Subject: Combination U-lock for wheels, gates and doors

Hello,

We sell bicycle and household goods, and many of our customers want a lock without a key to lose. Please design a combination U-lock with number dials: a narrow bow that closes onto a crossbar. People will use it on a bicycle wheel, a garden gate or a pair of door handles. It is a cheap product that deters a casual thief, so it needs no security certificate. We expect to sell 200,000 a year.

The closed lock must go round something 40 mm wide and 130 mm long. It travels in a bag, so when shut it should be no more than 210 x 95 x 30 mm and 450 g.

We want at least 5,000 codes. Owners must be able to set their own code with an ordinary household tool, but nobody may be able to do so while the lock is shut.

The shut lock has to hold a 3 kN pull on the bow. A thumb pressing the release with 150 N on a wrong code must neither open it nor damage it, and must not reveal which digits are right. No gap beside a dial may open beyond 0.3 mm, because people do try thin shims.

It must stay easy to use. A dial should turn with no more than 0.08 N m throughout the lock's life. With the right code set, the release should need no more than 20 N.

The lock will hang outdoors in rain and frost for months. The bow must not scratch the paint of whatever it goes round.

Kind regards

## Design

**What the lock has to resist**

The brief gives three load cases:
- 3 kN on the bow, or 1.5 kN per leg.
- The same 3 kN where the locked object bears on the crossbar, at worst on one dial.
- 150 N from a thumb on a wrong code, at worst stopped by a single dial.

**Decisions on the bow and the latch**

1. **The shackle pulls right out.** A captive, swivelling leg would need a second catch in the crossbar. If it stood in the end housing that comes off for a new code, it would also block that change while the lock is open.

2. **Leg centres are 60 mm.** A 40 mm opening with 11 mm legs would allow 51 mm, but that leaves only 41 mm between the 10 mm leg sockets. The row from return spring to fixing pin takes 45.5 mm. At 60 mm, the opening is 48.5 mm at its narrowest.

3. **The shackle is 9.525 mm C45 bar, hardened.** It weighs 393 mm x 71.3 mm² x 7.85 g/cm³ = 220 g. A 12 mm bar would weigh about 350 g and leave only 100 g for everything else. A soft PVC skin brings the bow to 11 mm and protects paint.

4. **One bolt latches both legs.** It is 2.66 mm hardened strip and stands 2 mm deep in a notch in each leg. Each latching finger is a beam over 8.3 mm of open socket: 1,500 x 8.3 / 8 / (3.2 x 2.66² / 6) = about 410 MPa. Latching one leg would double that to over 820 MPa, against a yield of about 990.

5. **The notches have square shoulders and a button moves the bolt.** Sloped shoulders would save the button, but at 45 degrees and without friction a 3 kN pull would push the bolt along with 3 kN. One tooth bears on its clutch over 0.7 x 2.66 = 1.9 mm², which gives 1,600 MPa on zinc that yields at about 220. With square shoulders, the pull goes sideways into the spindle.

**Decisions on the code**

6. **There are four dials of ten digits.** Three give 1,000 codes, which is too few; four give 10,000.

7. **Each dial is separate from its gated clutch.** A one-piece gated dial would fix the code for good. Here ten lugs on the clutch fit ten grooves in the dial, so the dial can go back on in any of ten positions. A short lug marks the true gate.

8. **Wrong digits have blind gates.** A tooth of the bolt waits 0.2 mm before each clutch's land. Nine gates are 0.25 mm deep and one goes through. On a wrong code the bolt moves 0.45 mm, and the latch needs 2 mm. The blind gates give wrong digits much the same feel as the right one.

9. **A sprung plunger clicks in each clutch.** It lifts 0.4 mm over ten scallops. It holds the digit, and keeps the clutch on its gate while the dials are off.

**Decisions on the crossbar**

10. **A zinc spindle is the backbone.** Clutches with 15 mm bores turn on its 14.8 mm journal. With one land carrying 3 kN and its open gate facing the load, the mean pressure is 3,000 / (10.8 x 2.75) = about 100 MPa. Bending has still to be worked out at the slots and leg sockets: even a solid 14.8 mm bar would see 3,000 x 60 / 4 / 318 = about 140 MPa.

11. **The two housings are held differently.** The button housing is pinned for good. The collar housing has one screw, and the locked leg also passes through it and the spindle, so undoing the screw does not free it. It can still slide 2 x 0.24 = 0.48 mm, so the screw must move to the bottom of the left socket, where the locked leg covers it. The spindle is bored through there and the housing's wall is thin, so a floor, a thread, room for the head and a new place for the drain have to be worked out.

12. **The acetal button has two barbed legs and two stalks.** The spindle stands 0.25 mm inside the legs, while a barb must move 0.5 mm to let go. At 150 N the stalk tips see about 27 MPa. Under a harder blow the stalks should buckle and the button land on its housing.

13. **The return spring gives 2.2 N/mm.** This is 70,000 x 0.6⁴ / (8 x 4.4³ x 6). It is compressed 3.5 mm at rest and 6.5 mm when pressed, so the force is 8 to 14 N.

14. **Water drains instead of being sealed out.** A 2 mm drain lies at each leg's tip. The shackle and bolt get 20 µm of zinc, the outer castings get paint, and the works run in waterproof grease.

**Making 200,000 a year**

- *Spindle, housings, dials, clutches:* zinc die castings. Volume pays for the tools, and the gates, lugs and pockets come out of the mould. Cores need draft. Leg sockets, pin holes and screw holes are finished in jigs.
- *Digits:* printed on the dials' black pads in white two-part ink, 4 mm high, from 0 to 9 counting away from the bow. The dials are then sorted by width into groups 0.05 mm apart.
- *Bolt:* blanked, hardened flat and zinc plated. Its narrow parts are 3.2 mm, or 1.2 thicknesses.
- *Shackle:* bent and notched soft, hardened, set to a gauge and plated. Sockets have 0.24 mm of room per side for movement in hardening.
- *Button and plungers:* moulded acetal.
- *Skin:* extruded tube, pushed on warm and trimmed when cold.
- *Springs:* coiled stainless wire.
- *Bought:* 15 x 20 mm wave washer, ISO 8752 3 x 6 spring pin, ISO 7046 M3 x 8 screw.

**Assembly, from the spindle outwards**

1. Grease the spindle, then fit the return spring and the bolt.
2. For each clutch, insert detent spring and plunger, hold them in with a blade, and slide the clutch over with its true gate on the teeth.
3. Add the wave washer, which presses the clutches against the spindle's head, clear of the teeth.
4. Snap the button into its housing, slide that on, align it with a dummy leg and drive the pin.
5. Slide the dials over the head with 0 at the index mark, then fit the collar housing and screw. Push the dials together: each must still turn, and a 0.1 mm blade must not enter beside any of them, because 5 x 0.04 = 0.2 mm of paint can wear away. If either fails, swap a dial for one from another width group.
6. Fit and trim the skin, grease the tips, plug in the shackle and test.

**Check against the brief**

| Target | Verdict |
|---|---|
| Object 40 x 130 mm | Met: a 40 mm wide object can be 143 mm long |
| 210 x 95 x 30 mm | Met: 190 x 85.6 x 25 mm |
| 450 g | To be tested: estimate 400 g |
| 5,000 codes | Met: 10,000 |
| Own code, only when open | Met: a cross-head screwdriver; the leg blocks the housing when shut. Even with the screw undone, the dials have 0.78 mm of play and need over 5 mm to leave their lugs |
| 3 kN pull | To be tested: if one leg takes the whole pull, its latching finger is estimated to start yielding at about 3.6 kN. The slotted spindle's bending is not worked out yet |
| 150 N on a wrong code | To be tested: 80 MPa at one tooth and 0.45 mm of travel by calculation, but the stalks are estimated to buckle from 300 N, or sooner if pressed off centre. One stalk taking the whole 150 N would be at its limit, so they must be thickened, yet still buckle before a clutch yields at about 410 N |
| Digits not revealed | To be tested |
| Dial gap 0.3 mm | Missed in part: undoing the screw adds 0.48 mm, which makes up to 0.78 mm. With the screw tight, five gaps of 0.06 mm can gather into one of 0.3 mm bare, 0.1 mm painted, where gaps of 0.1 mm would make 0.5 mm bare. The dials are sorted to fit each crossbar, because the castings' scatter would otherwise make some locks looser |
| Dial torque 0.08 N m for life | Missed when dry: estimate 0.035 to 0.067 greased, about 0.15 without grease. The detent springs must be softened until a dry dial meets the limit, and the weaker click tested for holding the clutches |
| Release 20 N | To be tested: 14 N of spring force at full stroke leaves 6 N for friction, which has to be measured greased, dry and with a pull on the bow |
| Rain and frost | To be tested: there is no seal |
| No scratches from the bow | Met when shut: the skin covers it to within 0.4 mm of the collar. The bare tips can still scratch while the lock is being fitted. They must be bare to latch: does the buyer accept that? |
| Cheap | Not costed |

**Trade-offs to put to the buyer**

- A bar through the bow could twist the zinc crossbar. With the button broken out, a thin punch could reach the bolt. If that deters too little, the spindle must be stiffened and the bolt shielded.
- The shackle fits one way only; reversed, it stands about 15 mm out and does not latch.
- Shutting stiffens without grease, from about 10 N to an estimated 42 N. If that is too much, the return spring must be softened.
- Printed digits wear sooner than sunk ones, but the dial's mould parts along its axis and would need side cores to sink them.

**Open to shims, stiff when dry, thin in the stalks**

The model that follows still has the exposed screw, the strong detent springs and the thin stalks. All three hold up its release.

design.py (build123d, millimetres) builds the pieces and their assembly, and ends with product, the parts list, where each made piece names the folder of its shop programs. Its other words: bodies: what moves as one, the first standing still; joins: how the copies of a body hold; joints: a tree, each at 0 in the pose drawn; after: joints that move first; holds_by: the pair that keeps a setting, or hand, or load; stops: copies that meet at the end of a range; followers: pushed along until they touch; springs: their two ends; order: each copy with the way it comes from, and how far; show: about six seconds of the product at work; stands: false if it is held, hung or bolted down; comes_out: pulls right out; along: threaded on before the wire is fixed; limbs: a latch, tab or flap that bends as part of its piece; carries: the load of its use; yearly: how many are made in a year; spec: the ratings, loads, sizes and flows of such a product; aside: pushed off its place meanwhile.

FILE: design.py
"""Four-dial combination U-lock. The crossbar lies along x, the legs point along y, the reading line is on top.

Each dial turns a gated clutch, which clicks on a sprung plunger. When all true gates stand before the bolt's teeth,
the button slides the bolt out of the notches of both legs. Bolt, clutches, plungers and the legs' tips run in waterproof grease.
To change the code, open the lock, unscrew the collar housing and refit the dials; the plungers keep the clutches on their gates.
"""
from math import asin, degrees, radians, tan

from build123d import *


# Shackle
LENGTH = 190
LEG_X = 30  # half the leg centres, and the radius of the bow
SKIN_D, SKIN_GAP = 11, 0.4  # the gap is at the collar
ROD_D = 9.525  # 3/8 inch bar
TIP_END, TIP_CHAMFER = -7.6, 1.5  # the end is measured from the crossbar's axis
NOTCH_W, NOTCH_DEPTH, NOTCH_R = 3.8, 3.5, 1.6
RAMP_L, RAMP_ANGLE = 5.3, 25  # wedges the bolt aside

# Dials
DIALS, DIGITS, PITCH = 4, 10, 7
PACK_START = -11
DIAL_D, DIAL_GAP, TICK = 23.5, 0.06, 0.4  # the five gaps add up to 0.3 bare; paint closes each to 0.02
PAD_D, PAD_W, PAD_ARC = 25, 5, 24
DIAL_BORE, GROOVE_R, GROOVE_DEPTH = 20.8, 1.5, 0.55  # one groove under each pad

# Housings
COLLAR_HOUSING_D, COLLAR_HOUSING_L = 21, 28.5
BAND_D, BAND_W, RIM_W = 22.5, 4, 1.5
COLLAR_D, COLLAR_TOP = 12, 25.5
DISC_D, DISC_PROUD, DISC_EDGE = 18, 2.5, 0.6
BUTTON_HOUSING_D, BUTTON_HOUSING_L = 22, 25.5
FLARE_D, FLARE_L, END_R = 23, 5, 1.5
BOSS_D, BOSS_FOOT, BOSS_TOP = 14.8, 8, 11.8
MARK_FOOT, MARK_DRAFT = 10, 10
INDEX_L, INDEX_W, INDEX_TOP = 5, 3.2, 12.4
PLINTH_L, PLINTH_W, PLINTH_TOP = 5.4, 4.8, 11.9
MARK_L, MARK_W, MARK_TOP = 4.2, 3.6, 12.2
RIB_L, RIB_W, RIB_SPAN, RIB_TOP = 8.5, 1.6, 4.2, 11.7
BORE, SOCKET_D, DRILL_POINT = 15, 10, 118
SKIN_ROOM = 2  # the skin ends half way down this counterbore of the boss
HEAD_BORE, HEAD_ROOM, HEAD_CHAMFER = 19, 29.5, 2.5  # in the collar housing, for the spindle's head
DRAIN_D, DRAIN_Y = 2, -7.8  # underneath, at the tip of each leg
PIN_X, PIN_ANGLE, PIN_FLOOR = 22.5, 135, 4.8  # the angle is from the reading line, the floor from the axis
PIN_D, PIN_L, PIN_WALL, PIN_SLOT = 3, 6, 0.6, 0.3  # ISO 8752 spring pin as driven; free, it is 3.3 to 3.5 across
SCREW_D, SCREW_L, SCREW_HEAD, CROSS_DEPTH, SINK_D = 3, 8, 5.5, 1.8, 6.3  # ISO 7046 M3 and its countersink
SCREW_X, SCREW_HOLE, SCREW_BOSS_D, SCREW_BOSS_TOP = -16.5, 3.4, 9.5, 11.6  # underneath

# Button
BUTTON_PROUD, BUTTON_HOLE = 1, 18.6
BUTTON_L, BUTTON_T, WALL = 4.4, 1.6, 1.2
GUIDE_W, BARB_X, BARB_L, BARB_H = 6, 29.5, 2.2, 0.65  # two barbed legs guide it and keep it in
STALK_W, STALK_H, STALK_Z = 2.3, 1.6, 5.75  # two stalks push the bolt; under a blow they crush before a clutch does

# Bolt and return spring
STROKE, CATCH = 3, 2  # the catch is how far the bolt stands in each notch
BOLT_T, BOLT_SOLE, BOLT_TOP, CORNER_R = 2.66, 3.1, 6.8, 0.5
FINGER_W, HOOK_TOP, HOOK_TIP, HOOK_R = 3.2, 8.8, -6, 3  # hook, foot and nose are each a finger wide
TOOTH_W, TOOTH_TOP, TOOTH_GAP = 3.2, 8.7, 0.2
SPRING_X, SPRING_L, SPRING_FREE, POCKET_FLOOR = -21.5, 9.5, 13, -2.4
SPRING_D, SPRING_WIRE, SPRING_COILS = 5, 0.6, 6

# Spindle
SPINDLE_END, ARCH_FLOOR, RELIEF = 38, 4.4, 0.8
SLOT_W, CLEAR_W = 3, 3.4  # the bolt's slot where it guides and where it clears, measured at the axis
FORK_X, FORK_R, TIE_X = 20.3, 1, 33  # a tie joins the fork's prongs beyond the leg

# Clutches and detents
STACK_INSET = 1  # the dials cover the joints between the clutches
LAND_W, RECESS_D, GATE_W, GATE_TOP, FALSE_GATE = 3.3, 18.2, 4, 9.05, 0.25
LUG_L, MARK_LUG_L = 5.2, 3.6  # the short lug marks the true gate
CLICK, SCALLOP_R, CREST_R = 0.4, 2, 3  # the plunger's track
PLUNGER_W, PLUNGER_T, PLUNGER_L = 3.2, 2.7, 5.3
DETENT_D, DETENT_WIRE, DETENT_COILS, DETENT_L, DETENT_FREE = 2.6, 0.4, 7, 6.2, 7.7
WASHER_BORE, WASHER_D, WASHER_T, WASHER_H, WASHER_FREE = 15, 20, 0.12, 0.8, 1.3

# Fits and edges
PLAY, FIT, GRIP = 0.3, 0.2, 0.08
LEAD_L, LEAD_H = 0.9, 0.4  # lead-in of the dials' bores and the clutches' lugs
DRAFT, GUIDE_DRAFT, EDGE = 1, 0.5, 0.3

SLOPE, GUIDE_SLOPE, STEP = tan(radians(DRAFT)), tan(radians(GUIDE_DRAFT)), 360 / DIGITS
BOW_Y = LENGTH - PAD_D / 2 - SKIN_D / 2 - LEG_X
LEFT_MOUTH, RIGHT_MOUTH = PACK_START - DIAL_GAP / 2, PACK_START + DIALS * PITCH + DIAL_GAP / 2
DIAL_X = [PACK_START + (i + 0.5) * PITCH for i in range(DIALS)]
CLUTCH_X = [x - PITCH / 2 + STACK_INSET for x in DIAL_X]
DETENT_X = [x + (LAND_W + PITCH) / 2 for x in CLUTCH_X]
DETENT_Z = PLUNGER_L - RECESS_D / 2 - CLICK  # where spring and plunger meet
WASHER_X = CLUTCH_X[-1] + PITCH
CLUTCH_ROOM = WASHER_X + WASHER_H - RIGHT_MOUTH
GROOVE_AT = DIAL_BORE / 2 + GROOVE_DEPTH - GROOVE_R
HOOK_X, NOSE_X = (x - ROD_D / 2 + CATCH for x in (-LEG_X, LEG_X))  # the bolt's latching edges
FOOT_X = SPRING_X + SPRING_L
SPRING_Z = (POCKET_FLOOR + BOLT_SOLE) / 2
HEAD_R = HEAD_BORE / 2 - (HEAD_ROOM - HEAD_CHAMFER) * SLOPE
HEAD_END = [(HEAD_CHAMFER - HEAD_ROOM, HEAD_R), (-HEAD_ROOM, HEAD_R - HEAD_CHAMFER), (-HEAD_ROOM - FIT, 0)]
BUTTON_FACE = RIGHT_MOUTH + BUTTON_HOUSING_L + BUTTON_PROUD
BUTTON_ROOM = BUTTON_L - BUTTON_PROUD + STROKE
BARB_STEP, GUIDE_L = BARB_X + FIT - RIGHT_MOUTH, BUTTON_FACE - BUTTON_L - BARB_X
GUIDE_Z = (DISC_D - PLAY - WALL) / 2
POINT_SLOPE = tan(radians(90 - DRILL_POINT / 2))
SOCKET_DEPTH = BOSS_TOP - TIP_END - ((SOCKET_D - ROD_D) / 2 + TIP_CHAMFER) * POINT_SLOPE  # the tip seats in the drill's cone
SKIN_ENDS = (COLLAR_TOP + SKIN_GAP, BOSS_TOP - SKIN_ROOM / 2)
LEFT, BOTTOM = (Align.MIN, Align.CENTER), (Align.CENTER, Align.MIN)


def facing_bow(x, y):
    return Plane((x, y, 0), x_dir=(1, 0, 0), z_dir=(0, 1, 0))


def facing_down(x, depth):
    return Plane((x, 0, -depth), x_dir=(1, 0, 0), z_dir=(0, 0, -1))


def facing_pin(x, radius):
    return Plane(Location((x, 0, 0), (PIN_ANGLE, 0, 0))).offset(radius)


def u_path(left_y, right_y):
    with BuildLine() as path:
        Line((-LEG_X, left_y), (-LEG_X, BOW_Y))
        CenterArc((0, BOW_Y), LEG_X, 180, -180)
        Line((LEG_X, BOW_Y), (LEG_X, right_y))
    return path.wire()


def make_shackle():
    """Both legs keep the bar's size; each has a round-bottomed notch and a ramp on its left."""
    with BuildSketch() as latch:
        RectangleRounded(2 * NOTCH_DEPTH, NOTCH_W, NOTCH_R)
        Polygon((0, TIP_END), (RAMP_L * tan(radians(RAMP_ANGLE)), TIP_END),
                (-EDGE * tan(radians(RAMP_ANGLE)), TIP_END + RAMP_L + EDGE), align=None)
    with BuildPart() as shackle:
        with BuildSketch(facing_bow(-LEG_X, TIP_END)):
            Circle(ROD_D / 2)
        sweep(path=u_path(TIP_END, TIP_END))
        chamfer(shackle.edges().group_by(Axis.Y)[0], TIP_CHAMFER)
        with BuildSketch(Location((-ROD_D / 2, 0, 0))):
            with GridLocations(2 * LEG_X, 0, 2, 1):
                add(latch.sketch)
        extrude(amount=ROD_D, both=True, mode=Mode.SUBTRACT)
    return shackle.part


def make_skin():
    """Soft extruded sleeve, stretched over the bar."""
    with BuildPart() as skin:
        with BuildSketch(facing_bow(-LEG_X, SKIN_ENDS[0])):
            Circle(SKIN_D / 2)
            Circle((ROD_D - GRIP) / 2, mode=Mode.SUBTRACT)
        sweep(path=u_path(*SKIN_ENDS))
    return skin.part


def drain(x):
    with BuildPart() as hole:
        with BuildSketch(Location((x, DRAIN_Y, -BOSS_TOP))):
            Circle(DRAIN_D / 2 + BOSS_FOOT * SLOPE)
        extrude(amount=BOSS_TOP, taper=2 * DRAFT)
    return hole.part


def head_room():
    """The blind, tapered bore of the collar housing."""
    with BuildPart() as room:
        with BuildSketch(Plane.XZ):
            Polygon((0, 0), (0, HEAD_BORE / 2), *HEAD_END, align=None)
        revolve(axis=Axis.X)
    return room.part


def make_collar_housing(machined=True):
    """Cast shut at its end disc; comes off to change the code. Origin: the middle of the face beside the dials."""
    radius, socket_x, screw_x = COLLAR_HOUSING_D / 2, -LEG_X - LEFT_MOUTH, SCREW_X - LEFT_MOUTH
    end = -COLLAR_HOUSING_L - DISC_PROUD
    with BuildPart() as housing:
        with BuildSketch() as profile:
            Polygon((0, 0), (end, 0), (end, DISC_PROUD * SLOPE - DISC_D / 2), (-COLLAR_HOUSING_L, -DISC_D / 2), (-COLLAR_HOUSING_L, -radius),
                    (-BAND_W - EDGE, -radius), (-BAND_W, -BAND_D / 2), (-RIM_W, -DIAL_D / 2), (0, -DIAL_D / 2), align=None)
            fillet([corners.sort_by(Axis.Y)[0] for corners in profile.vertices().group_by(Axis.X)[:2]], DISC_EDGE)
        revolve(axis=Axis.X)
        with BuildSketch(facing_bow(socket_x, 0)):  # collar
            Circle(COLLAR_D / 2)
        extrude(amount=COLLAR_TOP)
        fillet(housing.edges().sort_by(Axis.Y)[-1], EDGE)
        for length, width, top in (PLINTH_L, PLINTH_W, PLINTH_TOP), (INDEX_L, INDEX_W, INDEX_TOP):  # index block on its plinth
            with BuildSketch(Location((-length, 0, MARK_FOOT))):
                Rectangle(length, width, align=LEFT)
            extrude(amount=top - MARK_FOOT, taper=MARK_DRAFT)
        with BuildSketch(facing_down(screw_x, BOSS_FOOT)):  # boss for the screw's head
            Circle(SCREW_BOSS_D / 2)
        extrude(amount=SCREW_BOSS_TOP - BOSS_FOOT, taper=MARK_DRAFT)
        add([head_room(), drain(socket_x)], mode=Mode.SUBTRACT)
        if machined:
            with Locations(facing_bow(socket_x, COLLAR_TOP)):
                CounterSinkHole(SOCKET_D / 2, SOCKET_D / 2 + EDGE, COLLAR_TOP, 90)
            with Locations(facing_down(screw_x, SCREW_BOSS_TOP)):
                CounterSinkHole(SCREW_HOLE / 2, SINK_D / 2, SCREW_L, 90)
    return housing.part


def guide_channels(plane, depth, radius):
    """Above and below the button housing's bore, for the button's legs; `radius` holds at the barbs' step."""
    with BuildPart() as channels:
        with BuildSketch():
            Circle(radius + depth * SLOPE)
            Rectangle(BUTTON_HOUSING_D, GUIDE_W + FIT + 2 * depth * SLOPE, mode=Mode.INTERSECT)
        extrude(amount=depth, taper=DRAFT)
    return plane * channels.part


def barb_room():
    return guide_channels(Plane((0, 0, 0), x_dir=(0, 0, 1), z_dir=(1, 0, 0)), BARB_STEP, DISC_D / 2 + BARB_H)


def guide_room():
    return guide_channels(Plane.ZY.offset(-BUTTON_HOUSING_L), BUTTON_HOUSING_L - BARB_STEP, DISC_D / 2)


def make_button_housing(machined=True):
    """Pinned to the spindle. Origin: the middle of the face beside the dials."""
    radius, socket_x, skin = BUTTON_HOUSING_D / 2, LEG_X - RIGHT_MOUTH, SKIN_D / 2 + FIT
    with BuildPart() as housing:
        with BuildSketch() as profile:
            Polygon((0, 0), (0, -FLARE_D / 2), (RIM_W, -FLARE_D / 2), (FLARE_L, -radius),
                    (BUTTON_HOUSING_L, -radius), (BUTTON_HOUSING_L, 0), align=None)
            fillet(profile.vertices().group_by(Axis.X)[-1].sort_by(Axis.Y)[0], END_R)
            fillet(profile.vertices().group_by(Axis.X)[2], 2 * FLARE_L)
        revolve(axis=Axis.X)
        with BuildSketch(facing_bow(socket_x, BOSS_FOOT)):  # boss
            Circle(BOSS_D / 2)
        extrude(amount=BOSS_TOP - BOSS_FOOT, taper=MARK_DRAFT)
        fillet(housing.edges().sort_by(Axis.Y)[-1], EDGE)
        with BuildSketch(Location((0, 0, MARK_FOOT))):  # index mark
            Rectangle(MARK_L, MARK_W, align=LEFT)
        extrude(amount=MARK_TOP - MARK_FOOT, taper=MARK_DRAFT)
        with BuildSketch(Location((RIB_L / 2 + EDGE, 0, MARK_FOOT))):  # a rib on each side of it
            with GridLocations(0, RIB_SPAN, 1, 2):
                SlotOverall(RIB_L, RIB_W)
        extrude(amount=RIB_TOP - MARK_FOOT, taper=MARK_DRAFT)
        with BuildSketch(Plane.ZY.offset(-BUTTON_HOUSING_L)):  # room for the button, which bottoms on its floor
            Circle(BUTTON_HOLE / 2)
        extrude(amount=BUTTON_ROOM, taper=DRAFT, mode=Mode.SUBTRACT)
        fillet(housing.edges(Select.LAST).sort_by(Axis.X)[0], EDGE)
        with Locations(Plane.ZY):  # room for the end of the last clutch and the wave washer
            Hole(DIAL_BORE / 2, CLUTCH_ROOM)
        fillet(housing.edges(Select.LAST).sort_by(Axis.X)[-1], EDGE)
        add([barb_room(), guide_room(), drain(socket_x)], mode=Mode.SUBTRACT)
        if machined:
            with Locations(Plane.ZY):
                Hole(BORE / 2)
            with BuildSketch(Location((socket_x, BOSS_TOP, 0))):  # socket, counterbored for the skin's end
                Polygon((0, 0), (0, -SOCKET_DEPTH - SOCKET_D / 2 * POINT_SLOPE), (SOCKET_D / 2, -SOCKET_DEPTH),
                        (SOCKET_D / 2, -SKIN_ROOM - (skin - SOCKET_D / 2) * POINT_SLOPE), (skin, -SKIN_ROOM),
                        (skin, -EDGE), (skin + EDGE, 0), align=None)
            revolve(axis=Axis((socket_x, 0, 0), (0, 1, 0)), mode=Mode.SUBTRACT)
            with Locations(facing_pin(PIN_X - RIGHT_MOUTH, radius)):
                Hole(PIN_D / 2, PIN_L)
    return housing.part


def bolt_channel():
    """A row of pockets in the spindle's top. Only those at the legs guide the bolt and take its load."""
    stop = FOOT_X + FINGER_W
    pockets = [
        (HOOK_X - FINGER_W - STROKE - FIT, HOOK_X + 2 * PLAY, HOOK_TIP - PLAY, SLOT_W, GUIDE_DRAFT, EDGE),  # well for the hook
        (HOOK_X, FOOT_X, ARCH_FLOOR, SLOT_W, GUIDE_DRAFT, EDGE),  # over the left leg
        (SPRING_X, FOOT_X + PLAY, POCKET_FLOOR, SPRING_D + 2 * PLAY, DRAFT, EDGE),  # for the return spring
        (FOOT_X - STROKE, stop, POCKET_FLOOR, CLEAR_W, DRAFT, EDGE),  # for the foot, which stops against its end
        (FOOT_X - STROKE, stop + RELIEF, BOLT_SOLE - RELIEF, CLEAR_W, DRAFT, EDGE),  # clears the foot's root
        (FOOT_X - STROKE, FORK_X + 2 * FORK_R, BOLT_SOLE - FIT / 2, CLEAR_W, DRAFT, EDGE),  # under the clutches
        (FORK_X, TIE_X, -HEAD_R, SLOT_W, GUIDE_DRAFT, FORK_R),  # fork for the nose
    ]
    with BuildPart() as channel:
        for left, right, floor, width, angle, radius in pockets:
            with BuildPart() as pocket:
                with BuildSketch(Location((left, 0, floor))):
                    Rectangle(right - left, width + 2 * floor * tan(radians(angle)), align=LEFT)
                extrude(amount=BORE - floor)
                draft(pocket.faces().sort_by(Axis.Z)[1:-1], Plane.XY.offset(floor), -angle)
                fillet(pocket.edges() - pocket.edges().group_by(Axis.Z)[-1], radius)
    return channel.part


def make_spindle(machined=True):
    """The beam that carries the pull. Its head backs the bolt's hook and the first clutch."""
    radius, shoulder = (BORE - FIT) / 2, CLUTCH_X[0]
    head = [(LEFT_MOUTH + x + FIT, max(r - FIT / 2, 0)) for x, r in HEAD_END]
    with BuildPart() as spindle:
        with BuildSketch(Plane.XZ) as profile:  # both ends are crowned for draft
            Polygon((SPINDLE_END, 0), (SPINDLE_END - EDGE, radius - EDGE), (SPINDLE_END - 2 * EDGE, radius), (shoulder, radius),
                    (shoulder, (HEAD_BORE - FIT) / 2 + STACK_INSET * SLOPE), *head, align=None)
            fillet(profile.vertices().sort_by_distance((shoulder, radius))[0], EDGE)
        revolve(axis=Axis.X)
        add(bolt_channel(), mode=Mode.SUBTRACT)
        with BuildSketch(Plane((LEG_X, 0, -radius)), facing_down(LEG_X, -radius)):  # slots for the button's stalks
            Rectangle(SOCKET_D, CLEAR_W, align=LEFT)
        extrude(amount=radius - BOLT_SOLE, taper=DRAFT, mode=Mode.SUBTRACT)
        with BuildSketch(Plane.XY.offset(-radius)):  # pockets for the detents
            with Locations(*[(x, 0) for x in DETENT_X]):
                RectangleRounded(PLUNGER_T + 2 * FIT, PLUNGER_W + PLAY, EDGE)
        extrude(amount=radius + DETENT_Z + DETENT_L, taper=DRAFT, mode=Mode.SUBTRACT)
        if machined:
            with Locations(facing_bow(-LEG_X, 0), facing_bow(LEG_X, 0)):
                Hole(SOCKET_D / 2)
            with Locations(facing_pin(PIN_X, radius)):  # blind, in the prong that the bolt doesn't press on
                Hole(PIN_D / 2, radius - PIN_FLOOR)
            with Locations(facing_down(SCREW_X, SCREW_BOSS_TOP)):
                Hole(SCREW_D / 2, SCREW_BOSS_TOP)
    return spindle.part


def make_bolt():
    """A hook over the left leg, a foot for the return spring, a tooth for each clutch, and a nose before the right leg."""
    tail, arch, heel = HOOK_X - FINGER_W, (SOCKET_D + FIT) / 2, NOSE_X - FINGER_W
    knee, toe = SPRING_X + STROKE + PLAY, POCKET_FLOOR + PLAY
    with BuildPart() as bolt:
        with BuildSketch() as outline:
            Polygon((tail, HOOK_TOP), (tail, HOOK_TIP), (HOOK_X, HOOK_TIP), (HOOK_X, arch), (knee, arch), (knee, BOLT_SOLE),
                    (FOOT_X, BOLT_SOLE), (FOOT_X, toe), (FOOT_X + FINGER_W, toe), (FOOT_X + FINGER_W, BOLT_SOLE),
                    (heel, BOLT_SOLE), (heel, -BOLT_TOP), (NOSE_X, -BOLT_TOP), (NOSE_X, BOLT_TOP),
                    (PACK_START, BOLT_TOP), (knee + FINGER_W, HOOK_TOP), align=None)
            with Locations(*[(x + LAND_W + TOOTH_GAP + TOOTH_W / 2, BOLT_TOP) for x in CLUTCH_X]):
                Rectangle(TOOTH_W, TOOTH_TOP - BOLT_TOP, align=BOTTOM)
            fillet(outline.vertices().sort_by_distance((tail, HOOK_TOP))[1:], CORNER_R)
            fillet(outline.vertices().sort_by_distance((tail, HOOK_TOP))[0], HOOK_R)
        extrude(amount=BOLT_T)
    return bolt.part


def make_dial():
    """Ten digit pads outside, ten grooves inside; drafted both ways from the middle."""
    half, foot = (PITCH - DIAL_GAP) / 2, DIAL_D / 2 - EDGE
    with BuildPart() as pad:
        with BuildSketch(Plane.XZ.rotated((0, 0, -PAD_ARC / 2))):
            Polygon((foot, 0), (PAD_D / 2, 0), (PAD_D / 2 - PAD_W / 2 * SLOPE, PAD_W / 2), (foot, PAD_W / 2 + EDGE), align=None)
        revolve(revolution_arc=PAD_ARC)
        chamfer(pad.faces().sort_by(Axis.X)[-1].edges().sort_by(Axis.Z)[1:], EDGE)
    with BuildPart() as dial:
        with Locations((0, 0, half / 2)):
            Cone(DIAL_D / 2, DIAL_D / 2 - half * SLOPE, half)
            Cone(DIAL_BORE / 2, DIAL_BORE / 2 + half * SLOPE, half, mode=Mode.SUBTRACT)
            with PolarLocations(GROOVE_AT, DIGITS, 90):
                Cone(GROOVE_R, GROOVE_R + half * SLOPE, half, rotation=(0, 0, 180), mode=Mode.SUBTRACT)
            with PolarLocations(DIAL_D / 2, DIGITS):  # ticks between the pads
                Box(TICK, TICK, half, rotation=(0, 0, 45), mode=Mode.SUBTRACT)
        with Locations((0, 0, half - LEAD_L / 2)):  # lead-in
            Cone(DIAL_BORE / 2, DIAL_BORE / 2 + LEAD_H, LEAD_L, mode=Mode.SUBTRACT)
        with PolarLocations(0, DIGITS, 90):
            add(pad.part)
        mirror(about=Plane.XY)
    return dial.part

def make_clutch():
    """A tooth of the bolt waits in the recess, before a land with ten like gates: nine end blind, one goes through."""
    radius, recess = (DIAL_BORE - PLAY) / 2, RECESS_D / 2
    with BuildPart() as track:  # the recess's wall is the plunger's track
        with BuildSketch(Location((0, 0, LAND_W), (0, 0, 90))) as wall:
            Circle(recess)
            with PolarLocations(recess + CLICK - SCALLOP_R, DIGITS):
                Circle(SCALLOP_R)
            fillet(wall.vertices().group_by(SortBy.DISTANCE)[0], CREST_R)
        extrude(amount=PITCH)
        draft(track.faces().filter_by(GeomType.CYLINDER), Plane.XY.offset(LAND_W), -DRAFT)
    with BuildSketch() as gate:
        Circle(GATE_TOP)
        with Locations((0, GATE_W)):
            Rectangle(GATE_W, recess, align=BOTTOM, mode=Mode.INTERSECT)
    with BuildPart() as clutch:
        for count, start, length in (1, 90, MARK_LUG_L), (DIGITS - 1, 90 + STEP, LUG_L):  # a lug for each groove of the dial
            with BuildSketch(Plane.XY.offset(LUG_L)):
                with PolarLocations(GROOVE_AT, count, start, count * STEP):
                    Circle(GROOVE_R - PLAY / 2)
            extrude(amount=-length, taper=DRAFT)
            chamfer(clutch.edges().group_by(Axis.Z)[0], LEAD_H)
        with BuildSketch(Plane.XZ):
            Polygon((BORE / 2, PITCH), (BORE / 2, EDGE), (BORE / 2 + EDGE, 0), (radius - LUG_L * SLOPE, 0), (radius, LUG_L),
                    (radius - (PITCH - LUG_L) * SLOPE, PITCH), align=None)
        revolve()
        add(track.part, mode=Mode.SUBTRACT)
        with BuildSketch(Plane.XY.offset(LAND_W)):
            with PolarLocations(0, DIGITS):
                add(gate.sketch)
        extrude(amount=-FALSE_GATE, mode=Mode.SUBTRACT)
        extrude(gate.sketch, amount=LAND_W, mode=Mode.SUBTRACT)
        fillet(clutch.edges().filter_by(Axis.Z).sort_by_distance((0, BORE / 2, LAND_W / 2))[:2], EDGE)  # its lips ride over the spindle's slot
    return clutch.part


def make_plunger():
    """Origin: the middle of the face that the detent spring presses."""
    with BuildPart() as plunger:
        with BuildSketch():
            SlotOverall(2 * PLUNGER_L, PLUNGER_W, rotation=90)
            split(bisect_by=Plane.ZX)
        extrude(amount=PLUNGER_T / 2, both=True)
    return plunger.part


def make_button():
    """Origin: on the axis, level with the catching faces of the barbs."""
    radius, face = (DISC_D - PLAY) / 2, BUTTON_FACE - BARB_X
    back, inside = face - BUTTON_T, radius - WALL
    with BuildPart() as button:
        with BuildSketch(Plane.XZ) as profile:
            Polygon((0, face), (0, back), (inside - back * GUIDE_SLOPE, back), (inside + BARB_L * GUIDE_SLOPE, -BARB_L),
                    (radius - EDGE, -BARB_L), (radius + BARB_H, -CORNER_R), (radius + BARB_H, 0), (radius, 0),
                    (radius - face * GUIDE_SLOPE, face), align=None)
            fillet(profile.vertices().group_by(Axis.Y)[-2].sort_by(Axis.X)[-1], EDGE)
            fillet(profile.vertices().group_by(Axis.Y)[-1].sort_by(Axis.X)[-1], DISC_EDGE)
        revolve()
        with BuildSketch(Plane.XZ) as gaps:  # all of the skirt but two legs
            with Locations((0, GUIDE_L)):
                with GridLocations(GUIDE_W + BORE * (1 - 2 * GUIDE_SLOPE), 0, 2, 1):
                    Trapezoid(BORE, BORE, 90 - GUIDE_DRAFT, align=(Align.CENTER, Align.MAX))
            fillet(gaps.vertices(), EDGE)
        extrude(amount=BORE, both=True, mode=Mode.SUBTRACT)
        with BuildSketch(Plane.XY.offset(back)):  # stalks
            with GridLocations(0, 2 * STALK_Z, 1, 2):
                Rectangle(STALK_W, STALK_H)
        extrude(amount=NOSE_X - BARB_X - back, taper=GUIDE_DRAFT)
    return button.part


def coil_spring(diameter, wire, length):
    with BuildPart() as spring:
        with BuildSketch():
            Circle(diameter / 2)
            Circle(diameter / 2 - wire, mode=Mode.SUBTRACT)
        extrude(amount=length)
    return spring.part


def make_return_spring():
    return coil_spring(SPRING_D, SPRING_WIRE, SPRING_L)


def make_detent_spring():
    return coil_spring(DETENT_D, DETENT_WIRE, DETENT_L)


def make_wave_washer():
    """Takes up the castings' scatter and keeps the clutches against the spindle's head, clear of the teeth."""
    with BuildPart() as washer:
        with BuildSketch():
            Circle(WASHER_D / 2)
            Circle(WASHER_BORE / 2, mode=Mode.SUBTRACT)
        extrude(amount=WASHER_H)
    return washer.part


def make_fixing_pin():
    with BuildPart() as pin:
        with BuildSketch():
            Circle(PIN_D / 2)
            Circle(PIN_D / 2 - PIN_WALL, mode=Mode.SUBTRACT)
            Rectangle(PIN_SLOT, PIN_D, align=BOTTOM, mode=Mode.SUBTRACT)
        extrude(amount=PIN_L)
    return pin.part


def make_housing_screw():
    head, shank = SCREW_HEAD / 2, SCREW_D / 2
    with BuildPart() as screw:
        with BuildSketch(Plane.XZ):
            Polygon((0, 0), (0, -SCREW_L), (shank, -SCREW_L), (shank, shank - SINK_D / 2), (head, head - SINK_D / 2), (head, 0), align=None)
        revolve()
        for plane in Plane.XZ, Plane.YZ:  # cross recess
            with BuildSketch(plane):
                Polygon((shank, 0), (-shank, 0), (0, -CROSS_DEPTH), align=None)
            extrude(amount=EDGE, both=True, mode=Mode.SUBTRACT)
    return screw.part


TILT = degrees(asin((PAD_D - SKIN_D) / 2 / (BOW_Y + LEG_X)))
POSE = Location((0, 0, PAD_D / 2), (-TILT, 0, 0))
TO_BOW, UP = Plane(POSE).y_dir, Plane(POSE).z_dir
PRESS = Vector(-1, 0, 0)
PIN_PLACE = POSE * facing_pin(PIN_X, PIN_FLOOR).location
NUMBERS = range(1, DIALS + 1)
CODE_SET = {f"dial {n}": 0 for n in NUMBERS}  # the factory code, 0000: all true gates on top
SCRAMBLED = {name: digit * STEP for name, digit in zip(CODE_SET, (3, -2, 4, -3))}
BARBS = {"upper barb": 1, "lower barb": -1}
BARB_GIVE = 1.4  # degrees until the spindle backs a barb; it takes 3 to let go
PULL_OUT = 50


def upright(x, z):
    return POSE * Location((x, 0, z))


def on_axis(x, z=0):
    return upright(x, z) * Plane.YZ.location


if __name__ == "__main__":
    dial, clutch, plunger, detent_spring = make_dial(), make_clutch(), make_plunger(), make_detent_spring()
    assembly = Compound(children=[
        POSE * make_spindle(),  # Spindle-1
        POSE * Location((RIGHT_MOUTH, 0, 0)) * make_button_housing(),  # Button housing-1
        POSE * Location((LEFT_MOUTH, 0, 0)) * make_collar_housing(),  # Collar housing-1
        POSE * Location((0, BOLT_T / 2, 0), (90, 0, 0)) * make_bolt(),  # Bolt-1
        on_axis(BARB_X) * make_button(),  # Button-1
        on_axis(SPRING_X, SPRING_Z) * make_return_spring(),  # Return spring-1
        *[on_axis(x) * dial for x in DIAL_X],  # Dial
        *[on_axis(x) * clutch for x in CLUTCH_X],  # Clutch
        *[on_axis(x, DETENT_Z) * Rot(0, 0, 180) * plunger for x in DETENT_X],  # Plunger
        *[upright(x, DETENT_Z) * detent_spring for x in DETENT_X],  # Detent spring
        on_axis(WASHER_X) * make_wave_washer(),  # Wave washer-1
        PIN_PLACE * make_fixing_pin(),  # Fixing pin-1
        POSE * facing_down(SCREW_X, SCREW_BOSS_TOP).location * make_housing_screw(),  # Housing screw-1
        POSE * make_shackle(),  # Shackle-1
        POSE * make_skin(),  # Skin-1
    ])

product = {
    "name": "Four-dial combination U-lock",
    "yearly": 200000,
    "pieces": {
        "Spindle": {"folder": "spindle", "material": "zinc", "finish": "zinc"},
        "Button housing": {"folder": "button_housing", "material": "zinc", "finish": "black paint"},
        "Collar housing": {"folder": "collar_housing", "material": "zinc", "finish": "black paint"},
        "Bolt": {"folder": "bolt", "material": "steel C45", "finish": "zinc steel"},
        "Button": {"folder": "button", "material": "acetal (POM)", "finish": "black plastic"},
        "Return spring": {"folder": "return_spring", "material": "stainless steel 304", "finish": "stainless steel"},
        "Dial": {"folder": "dial", "material": "zinc", "finish": "black paint"},
        "Clutch": {"folder": "clutch", "material": "zinc", "finish": "zinc"},
        "Plunger": {"folder": "plunger", "material": "acetal (POM)", "finish": "white plastic"},
        "Detent spring": {"folder": "detent_spring", "material": "stainless steel 304", "finish": "stainless steel"},
        "Shackle": {"folder": "shackle", "material": "steel C45", "finish": "zinc steel"},
        "Skin": {"folder": "skin", "material": "PVC", "finish": "black plastic"},
        "Wave washer": {"bought": f"wave washer {WASHER_BORE}x{WASHER_D}x{WASHER_T}, 3 waves, {WASHER_FREE} high when free",
                        "material": "stainless spring steel 301", "finish": "stainless steel"},
        "Fixing pin": {"bought": f"slotted spring pin ISO 8752 {PIN_D}x{PIN_L}", "material": "stainless spring steel 301", "finish": "stainless steel"},
        "Housing screw": {"bought": f"countersunk screw ISO 7046 M{SCREW_D}x{SCREW_L}, cross recess, stainless", "finish": "stainless steel",
                          "threads": [{"male": True, "d": SCREW_D, "pitch": 0.5, "from": [0, 0, (SCREW_D - SINK_D) / 2], "to": [0, 0, -SCREW_L]}]},
    },
    "bodies": {
        "crossbar": ["Spindle-1"],
        "button": ["Button-1"],
        "bolt": ["Bolt-1"],
        "shackle": ["Shackle-1", "Skin-1"],
        **{f"dial {n}": [f"Dial-{n}", f"Clutch-{n}"] for n in NUMBERS},  # keyed by lugs; they slide apart for a new code
        **{f"plunger {n}": [f"Plunger-{n}"] for n in NUMBERS},
    },
    "joins": [
        ["Fixing pin-1", "Button housing-1", "press"],
        ["Fixing pin-1", "Spindle-1", "press"],
        ["Skin-1", "Shackle-1", "press"],
    ],
    "joints": [
        *[{"name": f"dial {n}", "type": "hinge", "on": "crossbar", "moves": f"dial {n}", "at": on_axis(x).position, "axis": PRESS,
           "holds_by": [f"Plunger-{n}", f"Clutch-{n}"]} for n, x in zip(NUMBERS, DIAL_X)],
        *[{"name": f"plunger {n}", "type": "slide", "on": "crossbar", "moves": f"plunger {n}", "at": upright(x, DETENT_Z).position, "axis": UP,
           "range": [0, CLICK]} for n, x in zip(NUMBERS, DETENT_X)],
        {"name": "button", "type": "slide", "on": "crossbar", "moves": "button", "at": POSE.position, "axis": PRESS, "range": [-FIT, STROKE],
         "after": CODE_SET},
        {"name": "bolt", "type": "slide", "on": "crossbar", "moves": "bolt", "at": POSE.position, "axis": PRESS, "range": [0, STROKE]},
        {"name": "shackle", "type": "slide", "on": "crossbar", "moves": "shackle", "at": POSE.position, "axis": TO_BOW, "range": [0, PULL_OUT],
         "after": {**CODE_SET, "button": STROKE}, "comes_out": True, "holds_by": ["Bolt-1", "Shackle-1"]},
    ],
    "stops": [
        {"joint": "bolt", "at": 0, "between": ["Bolt-1", "Spindle-1"]},
        {"joint": "button", "at": -FIT, "between": ["upper barb", "Button housing-1"]},
        {"joint": "button", "at": STROKE, "between": ["Button-1", "Button housing-1"]},
        {"joint": "shackle", "at": 0, "between": ["Shackle-1", "Button housing-1"]},
        *[{"joint": name, "at": BARB_GIVE, "between": [name, "Spindle-1"]} for name in BARBS],
    ],
    "limbs": [{"name": name, "of": "Button-1", "at": upright(BARB_X + GUIDE_L, side * GUIDE_Z).position, "axis": -side * TO_BOW, "range": [0, BARB_GIVE],
               "box": [[-GUIDE_W, min(side * BOLT_TOP, side * BORE), -2 * BARB_L], [GUIDE_W, max(side * BOLT_TOP, side * BORE), GUIDE_L]]}
              for name, side in BARBS.items()],
    "followers": [
        {"joint": "bolt", "between": ["Bolt-1", "Button-1"], "toward": -1},
        *[{"joint": f"plunger {n}", "between": [f"Plunger-{n}", f"Clutch-{n}"], "toward": -1} for n in NUMBERS],
    ],
    "springs": [
        {"copy": "Return spring-1", "from": ["crossbar", upright(SPRING_X, SPRING_Z).position], "to": ["bolt", upright(FOOT_X, SPRING_Z).position]},
        *[{"copy": f"Detent spring-{n}", "from": [f"plunger {n}", upright(x, DETENT_Z).position],
           "to": ["crossbar", upright(x, DETENT_Z + DETENT_L).position]} for n, x in zip(NUMBERS, DETENT_X)],
    ],
    "order": [
        {"put": ["Spindle-1"]},  # slot, pockets and journal greased
        {"put": ["Return spring-1"], "from": UP, "travel": 15},
        {"put": ["Bolt-1"], "from": UP, "travel": 20},
        *[step for n in NUMBERS for step in (
            {"put": [f"Detent spring-{n}"], "from": -UP, "travel": 15},
            {"put": [f"Plunger-{n}"], "from": -UP, "travel": 10},
            # a blade holds the plunger in until the land covers it
            {"put": [f"Clutch-{n}"], "from": -PRESS, "travel": 50, "aside": {f"Plunger-{n}": UP * ((RECESS_D - BORE + FIT) / 2 + CLICK)}})],
        {"put": ["Wave washer-1"], "from": -PRESS, "travel": 25},
        {"group": "button end", "steps": [
            {"put": ["Button-1"]},
            # the barbs spring out behind the step
            {"put": ["Button housing-1"], "from": PRESS, "travel": 20, "aside": {name: -side * UP * (BARB_H - PLAY / 2) for name, side in BARBS.items()}}]},
        {"put": ["@button end"], "from": -PRESS, "travel": 25},
        {"put": ["Fixing pin-1"], "from": Plane(PIN_PLACE).z_dir, "travel": 10},  # a dummy leg in the socket lines up the holes
        *[{"put": [f"Dial-{n}"], "from": PRESS, "travel": 60} for n in reversed(NUMBERS)],
        {"put": ["Collar housing-1"], "from": PRESS, "travel": 30},
        {"put": ["Housing screw-1"], "from": -UP, "travel": 15},
        {"group": "shackle", "steps": [{"put": ["Shackle-1"]}, {"put": ["Skin-1"], "along": "Shackle-1"}]},
        # the legs' ramps wedge the bolt aside
        {"put": ["@shackle"], "from": TO_BOW, "travel": PULL_OUT, "aside": {"Bolt-1": STROKE * PRESS}},
    ],
    "show": [
        {"move": SCRAMBLED, "seconds": 0.7},
        *[{"move": {name: angle}, "seconds": 0.4} for name, angle in CODE_SET.items()],
        {"move": {"button": STROKE}, "seconds": 0.5},
        {"move": {"shackle": PULL_OUT}, "seconds": 1.2},
        {"move": {"shackle": 0}, "seconds": 1},
        {"move": {"button": 0}, "seconds": 0.3},
        {"move": SCRAMBLED, "seconds": 0.7},
    ],
    "stands": False,  # in use it hangs on what it locks
    "carries": [{"on": ["Shackle-1"], "newtons": 3000, "way": TO_BOW}],
    "spec": {"work": [{"drive": "button", "by": "finger", "out": "button", "travel": STROKE}], "size": [None, LENGTH, None],
             "loads": [{"joint": "button", "newtons": 150}]},  # a thumb's full force
}
